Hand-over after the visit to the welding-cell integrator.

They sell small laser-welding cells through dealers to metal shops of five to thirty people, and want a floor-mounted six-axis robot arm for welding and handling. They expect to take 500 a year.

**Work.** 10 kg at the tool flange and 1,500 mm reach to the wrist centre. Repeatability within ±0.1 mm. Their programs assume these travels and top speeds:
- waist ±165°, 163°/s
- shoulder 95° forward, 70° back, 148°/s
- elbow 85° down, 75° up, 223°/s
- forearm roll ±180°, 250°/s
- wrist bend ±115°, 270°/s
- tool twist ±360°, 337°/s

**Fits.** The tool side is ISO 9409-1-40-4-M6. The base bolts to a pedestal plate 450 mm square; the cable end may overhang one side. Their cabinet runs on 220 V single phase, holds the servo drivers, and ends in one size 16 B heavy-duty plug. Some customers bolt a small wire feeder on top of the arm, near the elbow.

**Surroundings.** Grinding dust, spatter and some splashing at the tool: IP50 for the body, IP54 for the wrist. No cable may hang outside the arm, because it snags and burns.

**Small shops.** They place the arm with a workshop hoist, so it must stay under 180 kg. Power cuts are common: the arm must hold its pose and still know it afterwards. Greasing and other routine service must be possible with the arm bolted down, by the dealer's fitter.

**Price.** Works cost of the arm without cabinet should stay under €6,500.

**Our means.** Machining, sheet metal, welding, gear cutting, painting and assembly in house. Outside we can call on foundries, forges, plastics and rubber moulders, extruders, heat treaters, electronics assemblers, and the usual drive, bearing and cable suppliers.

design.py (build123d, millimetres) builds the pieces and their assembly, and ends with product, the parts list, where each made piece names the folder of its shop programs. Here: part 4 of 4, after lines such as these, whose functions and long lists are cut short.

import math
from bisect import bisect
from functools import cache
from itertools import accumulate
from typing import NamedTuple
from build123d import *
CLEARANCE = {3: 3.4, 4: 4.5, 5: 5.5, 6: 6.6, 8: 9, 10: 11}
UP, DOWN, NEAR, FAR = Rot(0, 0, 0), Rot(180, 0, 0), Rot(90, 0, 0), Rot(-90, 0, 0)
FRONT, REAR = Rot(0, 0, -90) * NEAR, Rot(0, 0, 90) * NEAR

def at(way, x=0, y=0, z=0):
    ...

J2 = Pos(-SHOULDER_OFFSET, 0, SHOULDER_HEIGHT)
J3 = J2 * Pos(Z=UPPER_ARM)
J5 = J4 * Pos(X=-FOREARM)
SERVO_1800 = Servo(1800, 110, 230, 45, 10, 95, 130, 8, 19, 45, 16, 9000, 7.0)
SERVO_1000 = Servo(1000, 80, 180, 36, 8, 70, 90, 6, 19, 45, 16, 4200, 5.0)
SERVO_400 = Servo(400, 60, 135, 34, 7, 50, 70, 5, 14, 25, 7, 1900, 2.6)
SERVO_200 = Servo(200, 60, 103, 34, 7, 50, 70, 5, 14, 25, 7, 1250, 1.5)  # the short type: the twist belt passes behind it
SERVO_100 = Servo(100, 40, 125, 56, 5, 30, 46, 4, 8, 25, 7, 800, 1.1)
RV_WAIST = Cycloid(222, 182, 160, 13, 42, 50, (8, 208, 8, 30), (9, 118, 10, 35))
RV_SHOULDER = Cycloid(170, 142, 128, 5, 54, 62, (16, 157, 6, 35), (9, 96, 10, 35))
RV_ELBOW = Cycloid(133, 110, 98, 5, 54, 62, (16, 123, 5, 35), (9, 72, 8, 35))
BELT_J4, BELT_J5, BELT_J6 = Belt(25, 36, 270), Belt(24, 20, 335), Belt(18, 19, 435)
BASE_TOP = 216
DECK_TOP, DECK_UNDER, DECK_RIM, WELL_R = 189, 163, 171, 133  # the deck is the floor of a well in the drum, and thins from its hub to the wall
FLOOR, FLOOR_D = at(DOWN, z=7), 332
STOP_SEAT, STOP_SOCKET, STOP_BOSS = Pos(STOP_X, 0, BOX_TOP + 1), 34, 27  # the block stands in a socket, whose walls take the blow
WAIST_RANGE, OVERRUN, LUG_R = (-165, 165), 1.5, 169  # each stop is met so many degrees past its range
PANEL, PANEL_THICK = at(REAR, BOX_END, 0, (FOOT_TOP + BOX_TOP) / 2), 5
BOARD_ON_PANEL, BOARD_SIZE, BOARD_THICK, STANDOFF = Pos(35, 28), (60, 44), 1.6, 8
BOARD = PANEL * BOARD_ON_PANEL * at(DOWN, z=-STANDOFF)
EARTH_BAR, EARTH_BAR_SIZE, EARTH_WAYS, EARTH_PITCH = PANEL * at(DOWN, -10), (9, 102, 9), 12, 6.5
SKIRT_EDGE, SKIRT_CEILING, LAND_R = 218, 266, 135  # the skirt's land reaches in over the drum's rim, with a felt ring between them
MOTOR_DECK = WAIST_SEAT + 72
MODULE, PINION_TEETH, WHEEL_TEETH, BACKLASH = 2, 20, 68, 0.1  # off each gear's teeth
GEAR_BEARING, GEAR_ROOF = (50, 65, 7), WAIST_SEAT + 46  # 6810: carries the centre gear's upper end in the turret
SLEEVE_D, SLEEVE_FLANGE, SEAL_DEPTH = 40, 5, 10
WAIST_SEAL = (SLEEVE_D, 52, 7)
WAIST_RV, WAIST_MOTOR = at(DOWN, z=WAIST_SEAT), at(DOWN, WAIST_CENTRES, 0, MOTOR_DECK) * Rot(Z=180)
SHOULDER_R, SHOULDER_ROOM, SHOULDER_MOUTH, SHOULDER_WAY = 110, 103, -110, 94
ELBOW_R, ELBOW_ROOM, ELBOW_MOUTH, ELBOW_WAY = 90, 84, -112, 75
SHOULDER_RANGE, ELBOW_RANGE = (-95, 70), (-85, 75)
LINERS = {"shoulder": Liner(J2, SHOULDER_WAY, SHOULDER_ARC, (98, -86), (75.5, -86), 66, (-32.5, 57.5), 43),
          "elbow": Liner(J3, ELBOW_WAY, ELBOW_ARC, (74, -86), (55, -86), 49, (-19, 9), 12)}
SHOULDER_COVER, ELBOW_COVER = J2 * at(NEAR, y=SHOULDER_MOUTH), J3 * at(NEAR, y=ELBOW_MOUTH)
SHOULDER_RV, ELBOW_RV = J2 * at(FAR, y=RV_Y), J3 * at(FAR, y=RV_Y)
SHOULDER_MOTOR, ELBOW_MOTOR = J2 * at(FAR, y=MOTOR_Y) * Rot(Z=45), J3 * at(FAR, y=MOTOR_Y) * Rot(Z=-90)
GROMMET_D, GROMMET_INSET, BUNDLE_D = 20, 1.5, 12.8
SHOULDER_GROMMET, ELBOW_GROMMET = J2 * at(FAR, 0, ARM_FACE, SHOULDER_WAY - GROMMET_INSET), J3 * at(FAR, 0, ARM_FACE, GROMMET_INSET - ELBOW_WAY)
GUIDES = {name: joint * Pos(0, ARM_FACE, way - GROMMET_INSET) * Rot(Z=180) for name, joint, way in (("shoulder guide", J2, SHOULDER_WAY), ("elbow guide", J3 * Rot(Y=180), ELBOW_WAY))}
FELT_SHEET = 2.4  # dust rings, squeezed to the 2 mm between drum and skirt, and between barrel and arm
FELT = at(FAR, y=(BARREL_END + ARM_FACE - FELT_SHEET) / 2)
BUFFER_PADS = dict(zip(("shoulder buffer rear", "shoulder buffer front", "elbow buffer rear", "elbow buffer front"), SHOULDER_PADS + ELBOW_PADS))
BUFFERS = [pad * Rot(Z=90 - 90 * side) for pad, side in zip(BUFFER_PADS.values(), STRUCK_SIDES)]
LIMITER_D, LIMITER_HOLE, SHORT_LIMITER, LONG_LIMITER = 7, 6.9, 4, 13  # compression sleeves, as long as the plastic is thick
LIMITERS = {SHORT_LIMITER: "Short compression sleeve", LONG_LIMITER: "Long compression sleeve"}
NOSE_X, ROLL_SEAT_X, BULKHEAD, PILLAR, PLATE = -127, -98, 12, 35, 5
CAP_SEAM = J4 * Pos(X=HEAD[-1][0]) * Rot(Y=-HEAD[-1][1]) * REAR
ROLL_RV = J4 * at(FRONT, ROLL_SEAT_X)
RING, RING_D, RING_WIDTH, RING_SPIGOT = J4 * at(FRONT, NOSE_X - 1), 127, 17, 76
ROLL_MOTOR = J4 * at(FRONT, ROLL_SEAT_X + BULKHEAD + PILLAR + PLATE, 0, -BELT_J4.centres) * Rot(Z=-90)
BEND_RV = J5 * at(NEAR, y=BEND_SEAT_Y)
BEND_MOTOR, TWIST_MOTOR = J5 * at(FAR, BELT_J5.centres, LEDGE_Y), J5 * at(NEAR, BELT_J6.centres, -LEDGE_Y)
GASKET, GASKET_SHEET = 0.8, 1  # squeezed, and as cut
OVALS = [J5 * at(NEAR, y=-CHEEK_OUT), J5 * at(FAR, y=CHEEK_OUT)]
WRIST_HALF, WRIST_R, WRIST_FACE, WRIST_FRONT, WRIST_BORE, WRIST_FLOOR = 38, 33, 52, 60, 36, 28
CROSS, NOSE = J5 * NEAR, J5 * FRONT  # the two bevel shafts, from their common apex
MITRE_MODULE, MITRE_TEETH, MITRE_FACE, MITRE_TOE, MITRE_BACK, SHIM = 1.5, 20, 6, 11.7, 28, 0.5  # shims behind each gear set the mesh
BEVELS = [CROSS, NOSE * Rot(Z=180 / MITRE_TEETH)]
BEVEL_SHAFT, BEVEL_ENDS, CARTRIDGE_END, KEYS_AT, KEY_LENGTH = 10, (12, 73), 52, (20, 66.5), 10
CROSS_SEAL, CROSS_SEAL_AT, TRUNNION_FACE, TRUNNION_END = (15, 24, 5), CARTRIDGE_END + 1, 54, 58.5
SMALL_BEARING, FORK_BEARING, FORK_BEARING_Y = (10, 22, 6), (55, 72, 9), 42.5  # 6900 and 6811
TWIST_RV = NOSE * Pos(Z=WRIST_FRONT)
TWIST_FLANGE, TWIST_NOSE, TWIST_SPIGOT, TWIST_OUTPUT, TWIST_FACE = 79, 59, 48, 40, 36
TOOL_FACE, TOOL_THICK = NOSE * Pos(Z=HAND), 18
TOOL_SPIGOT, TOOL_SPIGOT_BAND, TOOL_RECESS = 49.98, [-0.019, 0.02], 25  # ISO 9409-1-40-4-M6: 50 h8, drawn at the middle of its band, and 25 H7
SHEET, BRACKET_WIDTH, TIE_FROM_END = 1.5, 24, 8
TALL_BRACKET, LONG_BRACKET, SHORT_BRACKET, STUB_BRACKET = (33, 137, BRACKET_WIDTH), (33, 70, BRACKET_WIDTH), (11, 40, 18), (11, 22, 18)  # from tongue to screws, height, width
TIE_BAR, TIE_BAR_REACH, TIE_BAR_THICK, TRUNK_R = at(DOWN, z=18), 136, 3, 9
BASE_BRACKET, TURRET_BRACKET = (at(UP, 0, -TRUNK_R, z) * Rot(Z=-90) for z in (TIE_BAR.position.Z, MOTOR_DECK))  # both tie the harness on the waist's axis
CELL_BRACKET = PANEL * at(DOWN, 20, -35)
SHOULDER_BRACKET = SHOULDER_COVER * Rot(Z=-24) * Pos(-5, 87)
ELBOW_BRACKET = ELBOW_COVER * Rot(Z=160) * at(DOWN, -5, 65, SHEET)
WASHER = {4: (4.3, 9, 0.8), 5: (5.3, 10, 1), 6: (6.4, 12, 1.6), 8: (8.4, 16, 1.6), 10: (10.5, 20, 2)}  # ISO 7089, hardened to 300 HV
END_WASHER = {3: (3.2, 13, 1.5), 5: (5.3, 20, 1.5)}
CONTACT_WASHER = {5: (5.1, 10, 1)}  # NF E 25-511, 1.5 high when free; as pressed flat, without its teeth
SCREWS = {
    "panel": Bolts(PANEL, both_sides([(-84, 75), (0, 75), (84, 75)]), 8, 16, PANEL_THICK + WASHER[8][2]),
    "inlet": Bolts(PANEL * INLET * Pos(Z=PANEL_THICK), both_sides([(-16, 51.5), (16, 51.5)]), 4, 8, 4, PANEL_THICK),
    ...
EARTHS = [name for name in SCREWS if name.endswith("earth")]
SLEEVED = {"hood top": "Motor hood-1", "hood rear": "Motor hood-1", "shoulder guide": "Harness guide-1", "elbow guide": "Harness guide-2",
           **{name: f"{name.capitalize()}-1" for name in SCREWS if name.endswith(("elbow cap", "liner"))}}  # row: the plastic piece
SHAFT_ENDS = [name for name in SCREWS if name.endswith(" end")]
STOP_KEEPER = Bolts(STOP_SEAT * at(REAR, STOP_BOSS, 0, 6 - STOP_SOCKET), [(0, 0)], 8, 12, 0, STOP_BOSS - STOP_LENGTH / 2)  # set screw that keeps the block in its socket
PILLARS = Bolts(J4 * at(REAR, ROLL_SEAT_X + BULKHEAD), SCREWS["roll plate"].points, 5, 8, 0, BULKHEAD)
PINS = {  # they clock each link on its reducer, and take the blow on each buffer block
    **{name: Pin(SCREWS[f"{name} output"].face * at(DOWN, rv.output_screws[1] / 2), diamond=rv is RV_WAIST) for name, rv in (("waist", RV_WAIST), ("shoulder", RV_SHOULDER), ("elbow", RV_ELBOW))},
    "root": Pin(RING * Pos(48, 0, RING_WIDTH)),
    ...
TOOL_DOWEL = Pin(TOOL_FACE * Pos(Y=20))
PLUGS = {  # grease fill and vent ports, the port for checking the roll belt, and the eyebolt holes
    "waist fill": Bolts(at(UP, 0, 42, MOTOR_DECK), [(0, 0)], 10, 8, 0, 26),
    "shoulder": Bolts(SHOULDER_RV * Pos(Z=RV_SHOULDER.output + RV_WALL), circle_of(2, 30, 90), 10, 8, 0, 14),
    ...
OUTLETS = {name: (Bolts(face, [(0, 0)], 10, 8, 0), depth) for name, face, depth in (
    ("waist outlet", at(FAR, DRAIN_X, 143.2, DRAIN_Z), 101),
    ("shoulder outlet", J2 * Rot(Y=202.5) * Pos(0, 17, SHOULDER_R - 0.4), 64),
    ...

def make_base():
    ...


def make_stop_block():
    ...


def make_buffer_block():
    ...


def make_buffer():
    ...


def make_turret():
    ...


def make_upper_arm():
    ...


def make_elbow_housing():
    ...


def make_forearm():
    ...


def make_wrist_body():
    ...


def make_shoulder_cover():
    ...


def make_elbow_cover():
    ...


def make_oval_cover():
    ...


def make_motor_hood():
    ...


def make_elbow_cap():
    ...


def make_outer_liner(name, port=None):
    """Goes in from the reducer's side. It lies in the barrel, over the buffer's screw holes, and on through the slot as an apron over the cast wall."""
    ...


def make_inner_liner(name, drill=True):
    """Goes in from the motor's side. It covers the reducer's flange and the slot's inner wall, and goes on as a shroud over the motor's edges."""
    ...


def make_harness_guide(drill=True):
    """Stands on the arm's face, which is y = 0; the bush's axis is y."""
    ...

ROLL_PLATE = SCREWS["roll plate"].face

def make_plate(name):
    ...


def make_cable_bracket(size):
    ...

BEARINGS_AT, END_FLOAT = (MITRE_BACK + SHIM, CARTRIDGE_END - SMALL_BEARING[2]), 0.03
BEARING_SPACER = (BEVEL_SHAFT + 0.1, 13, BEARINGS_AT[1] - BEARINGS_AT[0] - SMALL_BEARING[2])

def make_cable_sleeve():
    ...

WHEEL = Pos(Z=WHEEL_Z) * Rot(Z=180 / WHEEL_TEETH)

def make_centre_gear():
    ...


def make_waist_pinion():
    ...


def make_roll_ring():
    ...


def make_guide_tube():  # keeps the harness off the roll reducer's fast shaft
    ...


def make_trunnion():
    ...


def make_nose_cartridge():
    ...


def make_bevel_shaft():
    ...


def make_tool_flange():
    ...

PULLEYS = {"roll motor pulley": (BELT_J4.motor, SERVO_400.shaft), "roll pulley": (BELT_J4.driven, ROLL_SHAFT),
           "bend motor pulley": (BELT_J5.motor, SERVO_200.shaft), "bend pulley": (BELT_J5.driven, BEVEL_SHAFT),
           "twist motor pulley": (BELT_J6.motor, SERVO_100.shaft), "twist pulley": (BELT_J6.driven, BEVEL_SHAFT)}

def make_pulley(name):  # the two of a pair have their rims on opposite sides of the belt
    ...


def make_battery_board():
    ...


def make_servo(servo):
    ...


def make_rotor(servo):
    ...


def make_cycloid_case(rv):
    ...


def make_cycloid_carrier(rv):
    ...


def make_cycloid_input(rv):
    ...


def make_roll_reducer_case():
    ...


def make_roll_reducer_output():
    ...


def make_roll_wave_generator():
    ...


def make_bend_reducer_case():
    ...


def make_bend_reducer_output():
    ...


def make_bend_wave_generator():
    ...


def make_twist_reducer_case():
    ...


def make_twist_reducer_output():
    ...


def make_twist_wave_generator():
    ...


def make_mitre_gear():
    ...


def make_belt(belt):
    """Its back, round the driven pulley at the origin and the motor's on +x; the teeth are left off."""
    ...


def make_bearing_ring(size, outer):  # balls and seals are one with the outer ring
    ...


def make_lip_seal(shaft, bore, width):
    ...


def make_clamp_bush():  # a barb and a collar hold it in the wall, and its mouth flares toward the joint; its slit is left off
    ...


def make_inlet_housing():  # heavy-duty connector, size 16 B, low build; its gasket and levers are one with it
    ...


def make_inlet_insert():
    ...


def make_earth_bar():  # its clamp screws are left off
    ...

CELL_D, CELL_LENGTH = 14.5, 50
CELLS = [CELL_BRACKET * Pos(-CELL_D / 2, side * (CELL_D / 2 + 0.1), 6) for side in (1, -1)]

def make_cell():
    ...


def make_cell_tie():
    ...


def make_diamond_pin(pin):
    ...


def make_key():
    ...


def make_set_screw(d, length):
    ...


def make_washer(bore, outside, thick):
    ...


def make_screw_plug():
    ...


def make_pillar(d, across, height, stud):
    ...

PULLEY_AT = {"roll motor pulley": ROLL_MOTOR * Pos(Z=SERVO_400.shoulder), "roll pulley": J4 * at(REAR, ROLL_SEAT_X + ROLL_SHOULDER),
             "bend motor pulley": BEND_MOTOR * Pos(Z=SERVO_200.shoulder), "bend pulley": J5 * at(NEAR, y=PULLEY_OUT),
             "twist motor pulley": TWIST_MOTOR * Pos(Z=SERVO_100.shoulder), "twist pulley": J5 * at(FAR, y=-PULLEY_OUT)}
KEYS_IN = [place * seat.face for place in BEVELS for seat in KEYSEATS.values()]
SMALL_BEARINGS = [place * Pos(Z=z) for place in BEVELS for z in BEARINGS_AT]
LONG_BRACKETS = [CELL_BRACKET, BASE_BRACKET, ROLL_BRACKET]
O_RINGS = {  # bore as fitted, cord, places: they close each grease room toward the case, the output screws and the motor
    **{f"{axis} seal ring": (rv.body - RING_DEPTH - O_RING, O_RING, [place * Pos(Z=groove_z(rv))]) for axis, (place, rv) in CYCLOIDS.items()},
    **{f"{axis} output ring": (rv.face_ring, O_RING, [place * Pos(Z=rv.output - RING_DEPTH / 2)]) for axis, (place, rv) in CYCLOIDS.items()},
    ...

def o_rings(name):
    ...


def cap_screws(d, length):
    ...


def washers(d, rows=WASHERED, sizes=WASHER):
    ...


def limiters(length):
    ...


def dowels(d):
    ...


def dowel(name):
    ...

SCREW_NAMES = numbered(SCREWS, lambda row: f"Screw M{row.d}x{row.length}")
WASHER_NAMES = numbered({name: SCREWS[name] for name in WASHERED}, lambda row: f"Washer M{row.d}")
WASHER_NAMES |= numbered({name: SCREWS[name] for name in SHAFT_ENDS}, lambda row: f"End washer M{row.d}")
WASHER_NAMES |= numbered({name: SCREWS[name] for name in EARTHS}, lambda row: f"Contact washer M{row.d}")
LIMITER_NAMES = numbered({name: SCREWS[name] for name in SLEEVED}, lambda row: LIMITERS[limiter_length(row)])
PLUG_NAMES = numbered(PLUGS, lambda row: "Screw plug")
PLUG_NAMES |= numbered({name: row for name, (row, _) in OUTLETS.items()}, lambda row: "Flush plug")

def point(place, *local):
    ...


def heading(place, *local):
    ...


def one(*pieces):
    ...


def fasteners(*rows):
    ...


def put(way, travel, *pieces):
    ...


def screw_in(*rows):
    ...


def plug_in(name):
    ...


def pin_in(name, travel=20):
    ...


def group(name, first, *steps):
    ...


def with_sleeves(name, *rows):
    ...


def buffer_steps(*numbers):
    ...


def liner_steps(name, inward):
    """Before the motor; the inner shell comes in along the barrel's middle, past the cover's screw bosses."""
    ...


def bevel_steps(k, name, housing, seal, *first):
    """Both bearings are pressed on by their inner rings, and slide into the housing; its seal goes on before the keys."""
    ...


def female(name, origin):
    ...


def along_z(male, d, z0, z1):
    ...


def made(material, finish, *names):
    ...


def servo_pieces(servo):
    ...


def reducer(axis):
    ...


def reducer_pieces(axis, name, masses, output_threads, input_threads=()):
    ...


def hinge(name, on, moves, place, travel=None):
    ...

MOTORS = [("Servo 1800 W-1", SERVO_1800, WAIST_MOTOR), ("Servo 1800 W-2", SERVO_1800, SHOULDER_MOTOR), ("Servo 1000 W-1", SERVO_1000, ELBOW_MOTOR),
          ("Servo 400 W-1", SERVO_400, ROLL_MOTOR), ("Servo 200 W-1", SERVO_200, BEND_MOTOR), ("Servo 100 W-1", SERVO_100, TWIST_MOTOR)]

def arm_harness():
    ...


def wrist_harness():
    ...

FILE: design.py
def cell_lead(n):
    return {"name": f"Cell {n} lead", "after": "Cell tie-1",
            "ends": {"cell": {"on": f"Backup cell-{n}", "by": "lead", "at": point(CELLS[n - 1], 0, 0, CELL_LENGTH), "out": [-1, 0, 0], "row": [0, 1, 0], "pitch": 2},
                     "board": {"board": "Battery board-1", "ref": f"J{n}", "keyed": "either cell fits either socket"}},
            "runs": [["cell", 90, "board"]],
            "wires": [[f"CELL{n}", "cell.1", "board.1", "AWG26 red", 0.001], ["GND", "cell.2", "board.2", "AWG26 black", 0.001]]}


if __name__ == "__main__":
    oval_cover = make_oval_cover()
    assembly = Compound(children=[
        Pos() * make_base(),  # Base-1
        PANEL * make_plate("connector panel"),  # Connector panel-1
        SCREWS["inlet"].face * make_inlet_housing(),  # Inlet housing-1
        SCREWS["inlet"].face * make_inlet_insert(),  # Inlet insert-1
        EARTH_BAR * make_earth_bar(),  # Earth bar-1
        BOARD * make_battery_board(),  # Battery board-1
        *[spot * make_pillar(3, 5.5, STANDOFF, PANEL_THICK) for spot in SCREWS["board"].spots(-STANDOFF)],  # Board pillar
        *[place * make_cell() for place in CELLS],  # Backup cell
        *[CELL_BRACKET * Pos(Z=z) * make_cell_tie() for z in (16, 42)],  # Cell tie
        *[place * make_cable_bracket(LONG_BRACKET) for place in LONG_BRACKETS],  # Long cable bracket
        TURRET_BRACKET * make_cable_bracket(TALL_BRACKET),  # Tall cable bracket-1
        SHOULDER_BRACKET * make_cable_bracket(SHORT_BRACKET),  # Short cable bracket-1
        ELBOW_BRACKET * make_cable_bracket(STUB_BRACKET),  # Stub cable bracket-1
        TIE_BAR * make_plate("tie bar"),  # Tie bar-1
        FLOOR * make_plate("floor plate"),  # Floor plate-1
        STOP_SEAT * make_stop_block(),  # Stop block-1
        *[SCREWS[name].face * make_plate("pad plate") for name in ("near stop", "far stop")],  # Pad plate
        *[SCREWS[name].face * Pos(Z=SHEET) * make_plate("stop pad") for name in ("near stop", "far stop")],  # Stop pad
        Pos(Z=DECK_UNDER) * make_cable_sleeve(),  # Cable sleeve-1
        WAIST_RV * make_cycloid_case(RV_WAIST),  # Waist reducer case-1
        WAIST_RV * make_cycloid_carrier(RV_WAIST),  # Waist reducer output-1
        WAIST_RV * make_cycloid_input(RV_WAIST),  # Waist reducer input-1
        WHEEL * make_centre_gear(),  # Centre gear-1
        Pos(Z=GEAR_ROOF) * make_bearing_ring(GEAR_BEARING, False),  # Gear bearing inner ring-1
        Pos(Z=GEAR_ROOF) * make_bearing_ring(GEAR_BEARING, True),  # Gear bearing outer ring-1
        WAIST_MOTOR * Pos(Z=SERVO_1800.shoulder) * make_waist_pinion(),  # Waist pinion-1
        SCREWS["pinion"].spots(1)[0] * make_washer(6.6, 22, 2),  # Pinion washer-1
        *[place * make_servo(SERVO_1800) for place in (WAIST_MOTOR, SHOULDER_MOTOR)],  # Servo 1800 W
        *[place * make_rotor(SERVO_1800) for place in (WAIST_MOTOR, SHOULDER_MOTOR)],  # Rotor 1800 W
        Pos() * make_turret(),  # Turret-1
        Pos(Z=MOTOR_DECK - SEAL_DEPTH) * make_lip_seal(*WAIST_SEAL),  # Lip seal-1
        Pos() * make_motor_hood(),  # Motor hood-1
        SHOULDER_RV * make_cycloid_case(RV_SHOULDER),  # Shoulder reducer case-1
        SHOULDER_RV * make_cycloid_carrier(RV_SHOULDER),  # Shoulder reducer output-1
        SHOULDER_RV * Rot(Z=45) * make_cycloid_input(RV_SHOULDER),  # Shoulder reducer input-1
        SHOULDER_COVER * make_shoulder_cover(),  # Shoulder cover-1
        *[pad * make_buffer_block() for pad in BUFFER_PADS.values()],  # Buffer block
        *[place * make_buffer() for place in BUFFERS],  # Buffer
        LINERS["shoulder"].place * make_outer_liner("shoulder", "way port"),  # Shoulder outer liner-1
        LINERS["shoulder"].place * make_inner_liner("shoulder"),  # Shoulder inner liner-1
        LINERS["elbow"].place * make_outer_liner("elbow", "elbow way port"),  # Elbow outer liner-1
        LINERS["elbow"].place * make_inner_liner("elbow"),  # Elbow inner liner-1
        *[place * make_harness_guide() for place in GUIDES.values()],  # Harness guide
        Pos(Z=(BASE_TOP + SKIRT_EDGE - FELT_SHEET) / 2) * make_plate("waist felt"),  # Waist felt-1
        J2 * FELT * make_plate("shoulder felt"),  # Shoulder felt-1
        J3 * FELT * make_plate("elbow felt"),  # Elbow felt-1
        J2 * make_upper_arm(),  # Upper arm-1
        *[SCREWS[name].face * make_plate("arm cap") for name in ("lower cap", "upper cap")],  # Arm cap
        *[place * make_clamp_bush() for place in (SHOULDER_GROMMET, ELBOW_GROMMET)],  # Clamp bush
        ELBOW_RV * make_cycloid_case(RV_ELBOW),  # Elbow reducer case-1
        ELBOW_RV * make_cycloid_carrier(RV_ELBOW),  # Elbow reducer output-1
        ELBOW_RV * Rot(Z=-90) * make_cycloid_input(RV_ELBOW),  # Elbow reducer input-1
        ELBOW_MOTOR * make_servo(SERVO_1000),  # Servo 1000 W-1
        ELBOW_MOTOR * make_rotor(SERVO_1000),  # Rotor 1000 W-1
        J3 * make_elbow_housing(),  # Elbow housing-1
        ELBOW_COVER * make_elbow_cover(),  # Elbow cover-1
        CAP_SEAM * make_elbow_cap(),  # Elbow cap-1
        ROLL_RV * make_roll_reducer_case(),  # Roll reducer case-1
        ROLL_RV * make_roll_reducer_output(),  # Roll reducer output-1
        ROLL_RV * make_roll_wave_generator(),  # Roll reducer input-1
        *[spot * make_pillar(5, 8, PILLAR, PILLARS.length) for spot in PILLARS.spots()],  # Motor pillar
        ROLL_PLATE * make_plate("roll motor plate"),  # Roll motor plate-1
        ROLL_MOTOR * make_servo(SERVO_400),  # Servo 400 W-1
        ROLL_MOTOR * make_rotor(SERVO_400),  # Rotor 400 W-1
        PULLEY_AT["roll motor pulley"] * make_pulley("roll motor pulley"),  # Roll motor pulley-1
        PULLEY_AT["roll pulley"] * make_pulley("roll pulley"),  # Roll pulley-1
        PULLEY_AT["roll pulley"] * Rot(Z=-90) * make_belt(BELT_J4),  # Roll belt-1
        RING * make_guide_tube(),  # Guide tube-1
        RING * make_roll_ring(),  # Roll ring-1
        J5 * make_forearm(),  # Forearm-1
        *[place * Pos(Z=(GASKET - GASKET_SHEET) / 2) * make_plate("wrist gasket") for place in OVALS],  # Wrist gasket
        *[place * Pos(Z=GASKET) * oval_cover for place in OVALS],  # Oval cover
        BEND_RV * make_bend_reducer_case(),  # Bend reducer case-1
        BEND_RV * make_bend_reducer_output(),  # Bend reducer output-1
        BEND_RV * make_bend_wave_generator(),  # Bend reducer input-1
        BEND_MOTOR * make_plate("bend motor plate"),  # Bend motor plate-1
        BEND_MOTOR * make_servo(SERVO_200),  # Servo 200 W-1
        BEND_MOTOR * make_rotor(SERVO_200),  # Rotor 200 W-1
        PULLEY_AT["bend motor pulley"] * make_pulley("bend motor pulley"),  # Bend motor pulley-1
        PULLEY_AT["bend pulley"] * make_pulley("bend pulley"),  # Bend pulley-1
        PULLEY_AT["bend pulley"] * make_belt(BELT_J5),  # Bend belt-1
        TWIST_MOTOR * make_plate("twist motor plate"),  # Twist motor plate-1
        TWIST_MOTOR * make_servo(SERVO_100),  # Servo 100 W-1
        TWIST_MOTOR * make_rotor(SERVO_100),  # Rotor 100 W-1
        PULLEY_AT["twist motor pulley"] * make_pulley("twist motor pulley"),  # Twist motor pulley-1
        PULLEY_AT["twist pulley"] * make_pulley("twist pulley"),  # Twist pulley-1
        PULLEY_AT["twist pulley"] * make_belt(BELT_J6),  # Twist belt-1
        J5 * make_wrist_body(),  # Wrist body-1
        CROSS * make_trunnion(),  # Trunnion-1
        CROSS * Pos(Z=CROSS_SEAL_AT) * make_lip_seal(*CROSS_SEAL),  # Cross shaft seal-1
        CROSS * Pos(Z=FORK_BEARING_Y) * make_bearing_ring(FORK_BEARING, False),  # Fork bearing inner ring-1
        CROSS * Pos(Z=FORK_BEARING_Y) * make_bearing_ring(FORK_BEARING, True),  # Fork bearing outer ring-1
        NOSE * make_nose_cartridge(),  # Nose cartridge-1
        *[place * make_bevel_shaft() for place in BEVELS],  # Bevel shaft
        *[place * make_mitre_gear() for place in BEVELS],  # Mitre gear
        *[place * Pos(Z=MITRE_BACK) * make_washer(*BEARING_SPACER[:2], SHIM) for place in BEVELS],  # Gear shim

        *[place * Pos(Z=BEARINGS_AT[0] + SMALL_BEARING[2]) * make_washer(*BEARING_SPACER) for place in BEVELS],  # Bearing spacer
        *[place * make_key() for place in KEYS_IN],  # Key
        *[place * make_bearing_ring(SMALL_BEARING, False) for place in SMALL_BEARINGS],  # Bearing inner ring
        *[place * make_bearing_ring(SMALL_BEARING, True) for place in SMALL_BEARINGS],  # Bearing outer ring
        TWIST_RV * make_twist_reducer_case(),  # Twist reducer case-1
        TWIST_RV * make_twist_reducer_output(),  # Twist reducer output-1
        BEVELS[1] * Pos(Z=WRIST_FRONT) * make_twist_wave_generator(),  # Twist reducer input-1
        TOOL_FACE * make_tool_flange(),  # Tool flange-1
        STOP_KEEPER.face * Pos(Z=STOP_KEEPER.length - STOP_KEEPER.wall) * make_set_screw(STOP_KEEPER.d, STOP_KEEPER.length),  # Set screw-1
        *[spot * make_screw_plug() for row in PLUGS.values() for spot in row.spots()],  # Screw plug
        *[row.face * make_set_screw(row.d, row.length) for row, _ in OUTLETS.values()],  # Flush plug
        *dowels(4),  # Small dowel
        *dowels(6),  # Dowel
        *dowels(8),  # Stop dowel
        PINS["waist"].face * make_diamond_pin(PINS["waist"]),  # Diamond pin-1
        *o_rings("Waist seal ring"),  # Waist seal ring
        *o_rings("Shoulder seal ring"),  # Shoulder seal ring
        *o_rings("Elbow seal ring"),  # Elbow seal ring
        *o_rings("Waist output ring"),  # Waist output ring
        *o_rings("Shoulder output ring"),  # Shoulder output ring
        *o_rings("Elbow output ring"),  # Elbow output ring
        *o_rings("Motor ring"),  # Motor ring
        *o_rings("Elbow motor ring"),  # Elbow motor ring
        *o_rings("Sleeve ring"),  # Sleeve ring
        *o_rings("Bend output ring"),  # Bend output ring
        *o_rings("Trunnion ring"),  # Trunnion ring
        *o_rings("Cartridge ring"),  # Cartridge ring
        *o_rings("Twist seal ring"),  # Twist seal ring
        *washers(4),  # Washer M4
        *washers(5),  # Washer M5
        *washers(6),  # Washer M6
        *washers(8),  # Washer M8
        *washers(10),  # Washer M10
        *washers(3, SHAFT_ENDS, END_WASHER),  # End washer M3
        *washers(5, SHAFT_ENDS, END_WASHER),  # End washer M5
        *washers(5, EARTHS, CONTACT_WASHER),  # Contact washer M5
        *limiters(SHORT_LIMITER),  # Short compression sleeve
        *limiters(LONG_LIMITER),  # Long compression sleeve
        *cap_screws(3, 6),  # Screw M3x6
        *cap_screws(3, 10),  # Screw M3x10
        *cap_screws(3, 20),  # Screw M3x20
        *cap_screws(3, 25),  # Screw M3x25
        *cap_screws(4, 6),  # Screw M4x6
        *cap_screws(4, 8),  # Screw M4x8
        *cap_screws(4, 10),  # Screw M4x10
        *cap_screws(4, 12),  # Screw M4x12
        *cap_screws(4, 14),  # Screw M4x14
        *cap_screws(4, 16),  # Screw M4x16
        *cap_screws(4, 20),  # Screw M4x20
        *cap_screws(5, 5),  # Screw M5x5
        *cap_screws(5, 10),  # Screw M5x10
        *cap_screws(5, 12),  # Screw M5x12
        *cap_screws(5, 16),  # Screw M5x16
        *cap_screws(5, 20),  # Screw M5x20
        *cap_screws(5, 35),  # Screw M5x35
        *cap_screws(5, 60),  # Screw M5x60
        *cap_screws(6, 16),  # Screw M6x16
        *cap_screws(6, 20),  # Screw M6x20
        *cap_screws(6, 25),  # Screw M6x25
        *cap_screws(6, 30),  # Screw M6x30
        *cap_screws(6, 35),  # Screw M6x35
        *cap_screws(8, 16),  # Screw M8x16
        *cap_screws(8, 20),  # Screw M8x20
        *cap_screws(8, 25),  # Screw M8x25
        *cap_screws(8, 30),  # Screw M8x30
        *cap_screws(8, 35),  # Screw M8x35
        *cap_screws(10, 35),  # Screw M10x35
    ])

    RED, BLACK = "#e0161c paint", "#232325 paint"
    WAIST_RATIO, SHOULDER_RATIO, ELBOW_RATIO, WAVE_RATIO, BEND_RATIO = 32.54, 121, 81, 50, 80
    product = {
        "name": "Six-axis welding robot arm, 10 kg, 1,500 mm",
        "yearly": 500,
        "pieces": {
            **made("cast iron", BLACK, "Base"),
            **made("ductile iron", RED, "Turret"),
            **made("aluminium A356", RED, "Upper arm", "Elbow housing", "Forearm"),  # the foundry heat treats these and the wrist body to T6
            **made("aluminium A356", BLACK, "Wrist body", "Shoulder cover", "Elbow cover", "Oval cover"),
            **made("ABS V0", "#232325 plastic", "Motor hood", "Elbow cap"),
            **made("mild steel S235", BLACK, "Connector panel"),
            **made("aluminium 5052-H32", BLACK, "Arm cap"),
            **made("mild steel S235", "zinc steel", "Roll motor plate", "Bend motor plate", "Twist motor plate"),
            **made("steel DC01", "zinc steel", "Tall cable bracket", "Long cable bracket", "Short cable bracket", "Stub cable bracket", "Tie bar"),
            **made("steel DC01", "blackened steel", "Pad plate"),
            **made("galvanised steel DX51D", "zinc steel", "Floor plate"),
            **made("felt", "black felt", "Waist felt", "Shoulder felt", "Elbow felt"),
            **made("rubber NBR", "black rubber", "Stop pad", "Wrist gasket"),
            **made("TPU", "black rubber", "Buffer"),
            **made("PA6", "white plastic", "Harness guide", *(f"{name} {side} liner".capitalize() for name in LINERS for side in ("outer", "inner"))),
            **made("case-hardening steel 16MnCr5", "steel", "Centre gear", "Waist pinion"),
            **made("steel C45", "blackened steel", "Stop block", "Buffer block", "Cable sleeve", "Trunnion", "Nose cartridge", "Bevel shaft", "Tool flange"),
            **made("aluminium 7075-T6", BLACK, "Roll ring"),
            **made("acetal (POM)", "white plastic", "Guide tube"),
            **made("aluminium 6061-T6", "aluminium", *map(str.capitalize, PULLEYS)),
            **made("FR4", "green plastic", "Battery board"),
            **{name: piece for _, servo, _ in MOTORS for name, piece in servo_pieces(servo).items()},
            **reducer_pieces("Waist", "hollow cycloidal reducer size 50C, 32.54:1, 490 N m, with main bearings and output seal", (4700, 8500, 900), female("waist output", WAIST_RV), female("wheel", WAIST_RV)),
            **reducer_pieces("Shoulder", "cycloidal reducer size 50, 121:1, 495 N m, with main bearings and output seal", (2300, 5200, 290), female("shoulder output", SHOULDER_RV)),
            **reducer_pieces("Elbow", "cycloidal reducer size 25N, 81:1, 245 N m, with main bearings and output seal", (1600, 2700, 290), female("elbow output", ELBOW_RV)),
            **reducer_pieces("Roll", "hollow strain wave reducer size 25, 50:1, 51 N m, sealed, with crossed-roller bearing", (1100, 450, 450), female("roll output", ROLL_RV), female("roll pulley", ROLL_RV)),
            **reducer_pieces("Bend", "flat strain wave reducer size 20, 80:1, 24 N m, sealed, with crossed-roller bearing", (400, 190, 70), female("bend output", BEND_RV), female("bend pulley end", BEND_RV)),
            **reducer_pieces("Twist", "strain wave reducer size 17, 50:1, 16 N m, sealed, with crossed-roller bearing", (450, 150, 80), [*female("tool flange", TWIST_RV), along_z(False, 10, TWIST_FACE, TWIST_FACE - 10.5)]),
            **{name: {"bought": f"ORING {int(bore)}x{cord}", "material": "rubber NBR"} for name, (bore, cord, _) in O_RINGS.items()},
            **{f"{axis} belt": {"bought": f"toothed belt HTD {belt.length}-5M-9", "material": "rubber", "finish": "black rubber", "grams": belt.length // 28}
               for axis, belt in (("Roll", BELT_J4), ("Bend", BELT_J5), ("Twist", BELT_J6))},
            "Mitre gear": {"bought": "hardened stock mitre gear, module 1.5, 20 teeth, bore 10 with keyway", "material": "steel", "finish": "steel", "grams": 40},
            "Gear shim": {"bought": f"shim washer pack 10 x 13 x {SHIM}, in steps of 0.05", "material": "steel", "finish": "steel"},
            "Bearing spacer": {"bought": f"ground spacer sleeve 10 x 13 x {BEARING_SPACER[2]}", "material": "steel", "finish": "steel"},
            "Key": {"bought": f"parallel key DIN 6885 A 3 x 3 x {KEY_LENGTH}", "material": "steel", "finish": "steel"},
            **{f"Bearing {ring} ring": {"bought": "BEARING 6900"} for ring in ("inner", "outer")},
            **{f"Fork bearing {ring} ring": {"bought": "sealed ball bearing 6811-2RS, 55 x 72 x 9", "material": "steel", "finish": "steel", "grams": 42} for ring in ("inner", "outer")},
            **{f"Gear bearing {ring} ring": {"bought": "ball bearing 6810, 50 x 65 x 7", "material": "steel", "finish": "steel", "grams": 26} for ring in ("inner", "outer")},
            **{name: {"bought": "shaft seal {} x {} x {}".format(*size), "material": "rubber NBR", "finish": "black rubber", "grams": grams}
               for name, size, grams in (("Lip seal", WAIST_SEAL, 10), ("Cross shaft seal", CROSS_SEAL, 3))},
            "Clamp bush": {"bought": f"split cable clamp bush {GROMMET_D} x {BUNDLE_D}", "material": "rubber NBR", "finish": "black rubber", "grams": 3},
            **{f"Inlet {part}": {"bought": "modular heavy-duty bulkhead connector 16 B with leading earth contact: 20 x 16 A 500 V, 12 x 10 A, 36 x 4 A",
                                 "material": material, "finish": finish, "grams": 110}
               for part, material, finish in (("housing", "aluminium", "#6a4a78 paint"), ("insert", "PC", "grey plastic"))},
            "Backup cell": {"bought": "lithium primary cell ER14505 3.6 V with leads", "finish": "blue plastic", "grams": 19},
            "Earth bar": {"bought": f"earth terminal bar, {EARTH_WAYS} ways to 4 mm2", "material": "brass", "finish": "brass", "grams": 65},
            "Cell tie": {"bought": "cable tie 3.6 x 140", "material": "PA6", "finish": "white plastic", "grams": 1, "flexible": True},
            "Board pillar": {"bought": "hexagon pillar M3 x 8, male and female", "material": "brass", "finish": "brass", "grams": 2,
                             "threads": [along_z(True, 3, 0, -PANEL_THICK), along_z(False, 3, STANDOFF, 2)]},
            "Motor pillar": {"bought": "hexagon pillar M5 x 35, male and female", "material": "steel", "finish": "zinc steel", "grams": 14,
                             "threads": [along_z(True, 5, 0, -PILLARS.length), along_z(False, 5, PILLAR, PILLAR - 13)]},
            "Screw plug": {"bought": "screw plug M10 with collar and bonded seal", "material": "steel", "finish": "zinc steel", "grams": 8, "threads": [along_z(True, 10, 0, -8)]},
            "Pinion washer": {"bought": "large washer DIN 440, 6.6 x 22 x 2", "material": "steel", "finish": "steel", "grams": 5},
            "Flush plug": {"bought": "hexagon socket plug M10, coated with thread sealant", "material": "steel", "finish": "zinc steel", "grams": 4, "threads": [along_z(True, 10, 0, -8)]},
            **{pin.piece: {"bought": f"hardened dowel pin {pin.d} {'n6' if pin.diamond else 'm6'} x {2 * pin.depth}" + " with diamond head g6" * pin.diamond, "material": "steel", "finish": "steel"} for pin in PINS.values()},
            "Set screw": {"bought": f"ISO4026 M{STOP_KEEPER.d}x{STOP_KEEPER.length}"},
            **{f"End washer M{d}": {"bought": "shaft end washer {} x {} x {}".format(*size), "material": "steel", "finish": "zinc steel"} for d, size in END_WASHER.items()},
            **{f"Contact washer M{d}": {"bought": f"serrated conical contact lock washer NF E 25-511 Z, M{d}", "material": "spring steel", "finish": "zinc steel"} for d in CONTACT_WASHER},
            **{name: {"bought": f"knurled compression limiter {CLEARANCE[4]} x {LIMITER_D} x {length}", "material": "steel", "finish": "zinc steel"} for length, name in LIMITERS.items()},
            **{f"Washer M{d}": {"bought": f"ISO7089 M{d}"} for d in WASHER},
            **{f"Screw M{row.d}x{row.length}": {"bought": f"ISO4762 M{row.d}x{row.length}", "finish": "zinc steel"} for row in SCREWS.values()},
        },
        "bodies": {
            "base": ["Base-1"],
            "turret": [*one("Turret", "Waist reducer case", "Waist seal ring", "Lip seal", "Servo 1800 W-1", "Servo 1800 W-2", "Motor hood", "Shoulder reducer case", "Shoulder seal ring",
                            "Motor ring-1", "Motor ring-2", "Shoulder felt", "Shoulder cover", "Tall cable bracket", "Short cable bracket-1", "Gear bearing outer ring", "Shoulder outer liner", "Shoulder inner liner"),
                       *(f"{piece}-{k}" for piece in ("Buffer", "Buffer block", "Stop dowel") for k in (1, 2)), *PLUG_NAMES["waist fill"], *PLUG_NAMES["shoulder outlet"], *PLUG_NAMES["eyebolt"],
                       *fasteners("waist case", "waist motor", "turret bracket", "hood top", "hood rear", "shoulder case", "shoulder motor", "shoulder bracket", "shoulder cover",
                                  "turret earth", "way port", "shoulder outer liner", "shoulder inner liner", "shoulder buffer rear", "shoulder buffer front")],
            "upper arm": [*one("Upper arm", "Shoulder reducer output", "Elbow reducer output", "Arm cap-1", "Arm cap-2", "Clamp bush-1", "Clamp bush-2", dowel("shoulder"), dowel("elbow")),
                          *one("Shoulder output ring", "Elbow output ring", "Harness guide-1", "Harness guide-2"), *PLUG_NAMES["shoulder"], *PLUG_NAMES["elbow"],
                          *fasteners("shoulder output", "elbow output", "arm earth", "lower cap", "upper cap", *GUIDES)],
            "elbow": [*one("Elbow housing", "Elbow reducer case", "Elbow seal ring", "Servo 1000 W", "Elbow cover", "Elbow cap", "Roll reducer case", "Roll motor plate", "Servo 400 W", "Roll belt",
                           "Elbow motor ring", "Elbow felt", "Long cable bracket-3", "Stub cable bracket-1", "Elbow outer liner", "Elbow inner liner"), *(f"Motor pillar-{k}" for k in (1, 2, 3, 4)),
                      *(f"{piece}-{k}" for piece in ("Buffer", "Buffer block", "Stop dowel") for k in (3, 4)), *PLUG_NAMES["head"], *PLUG_NAMES["elbow outlet"], *fasteners("elbow earth", "elbow way port", "elbow outer liner", "elbow inner liner"),
                      *fasteners("elbow case", "elbow motor", "elbow bracket", "elbow cover", "elbow buffer rear", "elbow buffer front", "elbow cap", "roll case", "roll motor", "roll plate", "roll bracket")],
            "forearm": [*one("Forearm", "Roll reducer output", "Guide tube", "Roll ring", "Oval cover-1", "Oval cover-2", "Wrist gasket-1", "Wrist gasket-2", "Bend reducer case", "Bend motor plate",
                             "Servo 200 W", "Bend belt", "Twist motor plate", "Servo 100 W", "Twist belt", "Fork bearing outer ring", dowel("root"), dowel("roll")),
                        *fasteners("roll output", "root", "bend case", "bend motor", "bend plate", "twist motor", "twist plate", "forearm earth", "near oval", "far oval")],
            "wrist": [*one("Wrist body", "Bend reducer output", "Trunnion", "Fork bearing inner ring", "Nose cartridge", "Twist reducer case", "Trunnion ring", "Cartridge ring", "Twist seal ring",
                           "Bend output ring", "Cross shaft seal", dowel("bend")),
                      *(f"Bearing outer ring-{k}" for k in (1, 2, 3, 4)), *PLUG_NAMES["bevel fill"], *PLUG_NAMES["bevel outlet"], *fasteners("bend output", "trunnion", "twist case")],
            "flange": [*one("Tool flange", "Twist reducer output", dowel("twist")), *PLUG_NAMES["twist fill"], *fasteners("tool flange")],
            "centre gear": [*one("Waist reducer input", "Centre gear", "Gear bearing inner ring"), *fasteners("wheel")],
            "waist rotor": [*one("Rotor 1800 W-1", "Waist pinion", "Pinion washer"), *fasteners("pinion")],
            "shoulder rotor": [*one("Rotor 1800 W-2", "Shoulder reducer input"), *fasteners("shoulder input")],
            "elbow rotor": [*one("Rotor 1000 W", "Elbow reducer input"), *fasteners("elbow input")],
            "roll rotor": [*one("Rotor 400 W", "Roll motor pulley"), *fasteners("roll motor end")],
            "roll input": [*one("Roll reducer input", "Roll pulley"), *fasteners("roll pulley")],
            "bend rotor": [*one("Rotor 200 W", "Bend motor pulley"), *fasteners("bend motor end")],
            "bend input": [*one("Bend reducer input", "Bend pulley"), *fasteners("bend pulley end")],
            "twist rotor": [*one("Rotor 100 W", "Twist motor pulley"), *fasteners("twist motor end")],
            "cross shaft": [*one("Bevel shaft-1", "Mitre gear-1", "Twist pulley", "Key-1", "Key-2", "Gear shim-1", "Bearing spacer-1", "Bearing inner ring-1", "Bearing inner ring-2"),
                            *fasteners("cross gear end", "twist pulley end")],
            "twist input": [*one("Bevel shaft-2", "Mitre gear-2", "Twist reducer input", "Key-3", "Key-4", "Gear shim-2", "Bearing spacer-2", "Bearing inner ring-3", "Bearing inner ring-4"),
                            *fasteners("nose gear end", "twist input")],
        },
        "joins": [  # each ball bearing is tight on its shaft (k5) and slides in its seat (H7)
            *([*one(*pair), "press"] for pair in (("Lip seal", "Turret"), ("Cross shaft seal", "Trunnion"), ("Clamp bush-1", "Upper arm"), ("Clamp bush-2", "Upper arm"),
                                                  ("Gear bearing inner ring", "Centre gear"), ("Fork bearing inner ring", "Trunnion"))),
            *([*one(dowel(name), piece), "press"] for name, piece in zip(PINS, ("Base", "Upper arm", "Upper arm", "Roll ring", "Roll ring", "Wrist body", "Tool flange",
                                                                                *(f"Buffer block-{k}" for k in (1, 2, 3, 4))))),
            *([f"Bearing inner ring-{k}", f"Bevel shaft-{(k + 1) // 2}", "press"] for k in (1, 2, 3, 4)),
            *([sleeve, piece, "press"] for row, piece in SLEEVED.items() for sleeve in LIMITER_NAMES[row]),
            *([f"Buffer-{k}", f"Buffer block-{k}", "overmould"] for k in (1, 2, 3, 4)), *([f"Stop pad-{k}", f"Pad plate-{k}", "glue"] for k in (1, 2)),
            [*one("Waist felt", "Base"), "glue"], [*one("Shoulder felt", "Turret"), "glue"], [*one("Elbow felt", "Elbow housing"), "glue"],
            *([f"Cell tie-{k}", held, "tie"] for k in (1, 2) for held in ("Backup cell-1", "Backup cell-2", "Long cable bracket-1")),
        ],
        "joints": [
            hinge("J1", "base", "turret", at(UP, z=SKIRT_EDGE), WAIST_RANGE),
            hinge("J2", "turret", "upper arm", SHOULDER_RV, SHOULDER_RANGE),
            hinge("J3", "upper arm", "elbow", ELBOW_RV, ELBOW_RANGE),
            hinge("J4", "elbow", "forearm", ROLL_RV, (-180, 180)),
            hinge("J5", "forearm", "wrist", J5 * FAR, (-115, 115)),
            hinge("J6", "wrist", "flange", TWIST_RV, (-360, 360)),
            *(hinge(name, on, name, place) for name, on, place in (
                ("centre gear", "turret", WHEEL), ("waist rotor", "turret", WAIST_MOTOR * DOWN), ("shoulder rotor", "turret", SHOULDER_MOTOR),
                ("elbow rotor", "elbow", ELBOW_MOTOR), ("roll input", "elbow", ROLL_RV), ("roll rotor", "elbow", ROLL_MOTOR),
                ("bend input", "forearm", BEND_RV * DOWN), ("bend rotor", "forearm", BEND_MOTOR), ("twist input", "wrist", TWIST_RV),
                ("cross shaft", "wrist", CROSS * Pos(Z=WRIST_HALF)), ("twist rotor", "forearm", TWIST_MOTOR))),
        ],
        "couples": [
            *({"follows": follower, "drive": joint, "ratio": ratio, "between": one(f"{axis} reducer input", f"{axis} reducer output"), "unit": True} for follower, joint, ratio, axis in (
                ("centre gear", "J1", -WAIST_RATIO, "Waist"), ("shoulder rotor", "J2", SHOULDER_RATIO, "Shoulder"), ("elbow rotor", "J3", -ELBOW_RATIO, "Elbow"),
                ("roll input", "J4", -WAVE_RATIO, "Roll"), ("bend input", "J5", -BEND_RATIO, "Bend"), ("twist input", "J6", -WAVE_RATIO, "Twist"))),
            {"follows": "waist rotor", "drive": "centre gear", "ratio": -WHEEL_TEETH / PINION_TEETH, "between": one("Waist pinion", "Centre gear")},
            {"follows": "cross shaft", "drive": "twist input", "ratio": -1, "between": ["Mitre gear-1", "Mitre gear-2"]},
            *({"follows": f"{axis.lower()} rotor", "drive": drive, "between": one(f"{axis} motor pulley", f"{axis} pulley"), "belt": f"{axis} belt-1"}
              for axis, drive in (("Roll", "roll input"), ("Bend", "bend input"), ("Twist", "cross shaft"))),
        ],
        "drives": [  # the lesser of the reducer's rating and motor torque x ratio x efficiency
            {"joint": "J1", "by": ["Servo 1800 W-1", "Rotor 1800 W-1"], "rated": 490, "peak": 1225, "speed": 163, "brake": True},
            {"joint": "J2", "by": ["Servo 1800 W-2", "Rotor 1800 W-2"], "rated": 495, "peak": 1237, "speed": 148, "brake": True},
            {"joint": "J3", "by": one("Servo 1000 W", "Rotor 1000 W"), "rated": 205, "peak": 610, "speed": 223, "brake": True},
            {"joint": "J4", "by": one("Servo 400 W", "Rotor 400 W"), "rated": 51, "peak": 127, "speed": 250, "brake": True},
            {"joint": "J5", "by": one("Servo 200 W", "Rotor 200 W"), "rated": 24, "peak": 51, "speed": 270, "brake": True},
            {"joint": "J6", "by": one("Servo 100 W", "Rotor 100 W"), "rated": 11.5, "peak": 34, "speed": 337, "brake": True, "with": "J5"},
        ],
        "tools": [{"on": "Tool flange-1", "at": point(TOOL_FACE), "payload_kg": 10}],
        "harnesses": [arm_harness(), wrist_harness(), cell_lead(1), cell_lead(2)],
        "order": [  # on a stand that leaves the base's underside free; filling with grease and tensioning the belts are left out
            {"put": ["Base-1"]},
            pin_in("waist"), put(UP, 60, "Stop block"), put(REAR, 100, "Set screw"), plug_in("waist outlet"),
            *(step for k, name in enumerate(("near stop", "far stop"), 1)
              for step in (group(name, [f"Pad plate-{k}"], put(SCREWS[name].face, 10, f"Stop pad-{k}")), put(SCREWS[name].face, 20, f"@{name}"), *screw_in(name))),
            group("waist reducer", reducer("Waist"), put(UP, 40, "Waist seal ring"), put(DOWN, 10, "Waist output ring"), put(UP, 20, "Centre gear"), *screw_in("wheel"),
                  put(UP, 15, "Gear bearing inner ring", "Gear bearing outer ring")),
            group("turret", ["Turret"], put(DOWN, 100, "@waist reducer"), *screw_in("waist case"), put(UP, 20, "Lip seal"), plug_in("waist fill"), plug_in("shoulder outlet")),
            put(UP, 20, "Waist felt"), put(UP, 90, "@turret"), *screw_in("waist output"), put(DOWN, 10, "Sleeve ring"), put(DOWN, 150, "Cable sleeve"), *screw_in("sleeve"),
            group("tie bar", ["Tie bar"], put(UP, 20, "Long cable bracket-2"), *screw_in("base bracket")), put(DOWN, 100, "@tie bar"), *screw_in("tie bar"),
            group("waist motor", ["Servo 1800 W-1", "Rotor 1800 W-1"], put(DOWN, 50, "Motor ring-1"), put(DOWN, 40, "Waist pinion"), put(DOWN, 10, "Pinion washer"), *screw_in("pinion")),
            put(UP, 290, "@waist motor"), put(UP, 270, "Tall cable bracket"), *screw_in("waist motor", "turret bracket"),
            group("shoulder reducer", reducer("Shoulder"), put(NEAR, 20, "Shoulder seal ring"), put(FAR, 10, "Shoulder output ring")),
            *(with_sleeves(row) for row in SLEEVED if row.endswith(("liner", "guide"))),
            put(FAR, 80, "@shoulder reducer"), *screw_in("shoulder case"), *liner_steps("shoulder", -25),
            put(NEAR, 130, "Motor ring-2"), put(NEAR, 180, "Servo 1800 W-2", "Rotor 1800 W-2"), *screw_in("shoulder motor", "shoulder input"),
            *buffer_steps(1, 2), *screw_in("way port"),
            group("upper arm", ["Upper arm"], pin_in("shoulder"), pin_in("elbow"), *(put(NEAR, 30, f"@{name}") for name in GUIDES), *screw_in(*GUIDES)),
            put(FAR, 20, "Shoulder felt"), put(FAR, 60, "@upper arm"), *screw_in("shoulder output"), plug_in("shoulder"),
            group("elbow reducer", reducer("Elbow"), put(NEAR, 20, "Elbow seal ring"), put(FAR, 10, "Elbow output ring")),
            group("roll reducer", reducer("Roll"), put(REAR, 30, "Roll pulley"), *screw_in("roll pulley")),
            group("roll motor", ["Roll motor plate"], put(REAR, 40, "Servo 400 W", "Rotor 400 W"), *screw_in("roll motor"), put(FRONT, 30, "Roll motor pulley"), *screw_in("roll motor end")),
            group("roll ring", ["Roll ring"], pin_in("roll"), pin_in("root")),
            group("elbow", ["Elbow housing"], put(FAR, 80, "@elbow reducer"), *screw_in("elbow case"), *liner_steps("elbow", 15), *screw_in("elbow way port"), put(FAR, 20, "Elbow felt"),
                  put(NEAR, 130, "Elbow motor ring"), put(NEAR, 170, "Servo 1000 W", "Rotor 1000 W"), *screw_in("elbow motor", "elbow input"),
                  put(FRONT, 80, "@roll reducer"), *screw_in("roll case"),
                  put(REAR, 20, *(f"Motor pillar-{k}" for k in (1, 2, 3, 4))), {"put": ["Roll belt-1"], "path": [[60, 0, 0], [150, 0, 130]]},
                  {"put": ["@roll motor"], "path": [[45, 0, 0], [150, 0, 130]]}, *screw_in("roll plate"), put(REAR, 130, "Long cable bracket-3"), *screw_in("roll bracket"),
                  put(FRONT, 90, "Guide tube"), put(FRONT, 20, "@roll ring"), *screw_in("roll output"), plug_in("head"), plug_in("elbow outlet"), *buffer_steps(3, 4)),
            put(NEAR, 40, "@elbow"), *screw_in("elbow output"), plug_in("elbow"),
            *bevel_steps(1, "cross", "Trunnion", "Cross shaft seal", put(FAR, 30, "Fork bearing inner ring", "Fork bearing outer ring"), put(FAR, 15, "Trunnion ring")),
            *bevel_steps(2, "nose", "Nose cartridge", "Twist seal ring", put(REAR, 30, "Cartridge ring")),
            group("tool flange", ["Tool flange"], pin_in("twist")),
            group("wrist body", ["Wrist body"], plug_in("bevel fill"), plug_in("bevel outlet"), put(FAR, 10, "Bend output ring")),
            group("bend motor", ["Bend motor plate"], put(NEAR, 40, "Servo 200 W", "Rotor 200 W"), *screw_in("bend motor"), put(FAR, 30, "Bend motor pulley"), *screw_in("bend motor end")),
            group("twist motor", ["Twist motor plate"], put(FAR, 40, "Servo 100 W", "Rotor 100 W"), *screw_in("twist motor"), put(NEAR, 30, "Twist motor pulley"), *screw_in("twist motor end")),
            group("forearm", ["Forearm"], put(FRONT, 110, "@wrist body"), pin_in("bend", 40), put(FAR, 40, *reducer("Bend")),
                  *screw_in("bend case", "bend output"), put(NEAR, 60, "@cross shaft"), *screw_in("trunnion"), put(FRONT, 60, "@nose shaft"),
                  put(FRONT, 30, *reducer("Twist")), *screw_in("twist case", "twist input"), plug_in("twist fill"), put(FRONT, 15, "@tool flange"), *screw_in("tool flange"),
                  put(FAR, 130, "@bend motor"), put(FAR, 20, "Bend belt"), put(FAR, 25, "Bend pulley"), *screw_in("bend pulley end", "bend plate"),
                  put(NEAR, 150, "@twist motor"), put(NEAR, 20, "Twist belt"), put(NEAR, 25, "Twist pulley"), *screw_in("twist pulley end", "twist plate")),
            put(FRONT, 30, "@forearm"),
            *({"put": [copy], "path": [[-26, 0, 0], heading(RING, *p, 0)]} for names in (WASHER_NAMES, SCREW_NAMES) for copy, p in zip(names["root"], SCREWS["root"].points)),
            *({"put": [f"Clamp bush-{k}"], "path": [[0, 43, 0], [0, 0, inward], [0, 60, 0]]} for k, inward in ((1, -SHOULDER_WAY), (2, ELBOW_WAY))),
            *screw_in("earth", "turret earth", "arm earth", "elbow earth", "forearm earth"),
            put(NEAR, 50, "Short cable bracket-1"), put(NEAR, 50, "Stub cable bracket-1"), *screw_in("shoulder bracket", "elbow bracket"),
            group("panel", ["Connector panel"], put(REAR, 30, "Inlet housing", "Inlet insert"), *screw_in("inlet"), put(FRONT, 10, *(f"Board pillar-{k}" for k in (1, 2, 3, 4))),
                  put(FRONT, 20, "Battery board"), put(FRONT, 20, "Long cable bracket-1"), put(FRONT, 20, "Earth bar"), *screw_in("board", "cell bracket", "earth bar"),
                  put(NEAR, 8, "Backup cell-1"), put(NEAR, 8, "Backup cell-2"), {"put": ["Cell tie-1", "Cell tie-2"], "in_place": "tied"}),
            put(REAR, 80, "@panel"), put(DOWN, 20, "Floor plate"), *screw_in("panel", "floor"),
            with_sleeves("motor hood", "hood top", "hood rear"), with_sleeves("elbow cap"),
            put(UP, 220, "@motor hood"), put(NEAR, 130, "Shoulder cover"), put(FAR, 10, "Arm cap-1", "Arm cap-2"), put(NEAR, 80, "Elbow cover"), put(CAP_SEAM, 60, "@elbow cap"),
            put(NEAR, 30, "Wrist gasket-1"), put(NEAR, 30, "Oval cover-1"), put(FAR, 30, "Wrist gasket-2"), put(FAR, 30, "Oval cover-2"),
            *screw_in("hood top", "hood rear", "shoulder cover", "lower cap", "upper cap", "elbow cover", "elbow cap", "near oval", "far oval"),
            plug_in("eyebolt"),
        ],
        "show": [
            {"move": {"J1": -50, "J2": -38, "J3": -8, "J4": 30, "J5": -48, "J6": -90}, "seconds": 1.5},
            {"move": {"J1": 0, "J2": -20, "J3": -34, "J4": 0, "J5": -36, "J6": 0}, "seconds": 1.3, "steady": True},
            {"move": {"J1": 50, "J2": -38, "J3": -8, "J4": -30, "J5": -48, "J6": 90}, "seconds": 1.3, "steady": True},
            {"move": {"J1": 120, "J2": 15, "J3": 20, "J4": -120, "J5": 70, "J6": 280}, "seconds": 1.3},
            {"move": {"J1": 0, "J2": 0, "J3": 0, "J4": 0, "J5": 0, "J6": 0}, "seconds": 1.4},
        ],
        "tolerances": {"Tool flange": {"general": "ISO 2768-mK", "features": [
            {"at": [TOOL_SPIGOT / 2, 0, -3], "size": TOOL_SPIGOT_BAND}, {"at": [TOOL_RECESS / 2, 0, -3], "size": "H7"}, {"at": point(TOOL_FACE.inverse() * TOOL_DOWEL.face, 0, 0, -3), "size": "H7"}]}},
        "carries": [{"on": ["Tool flange-1"], "newtons": 98}],
        "stands": False,
        "mounted": ["Base-1"],
        "spec": {"grams": 161000, "volts": 220, "ip": 50, "mates": [["Tool flange-1", "PCD 40"]]},
    }
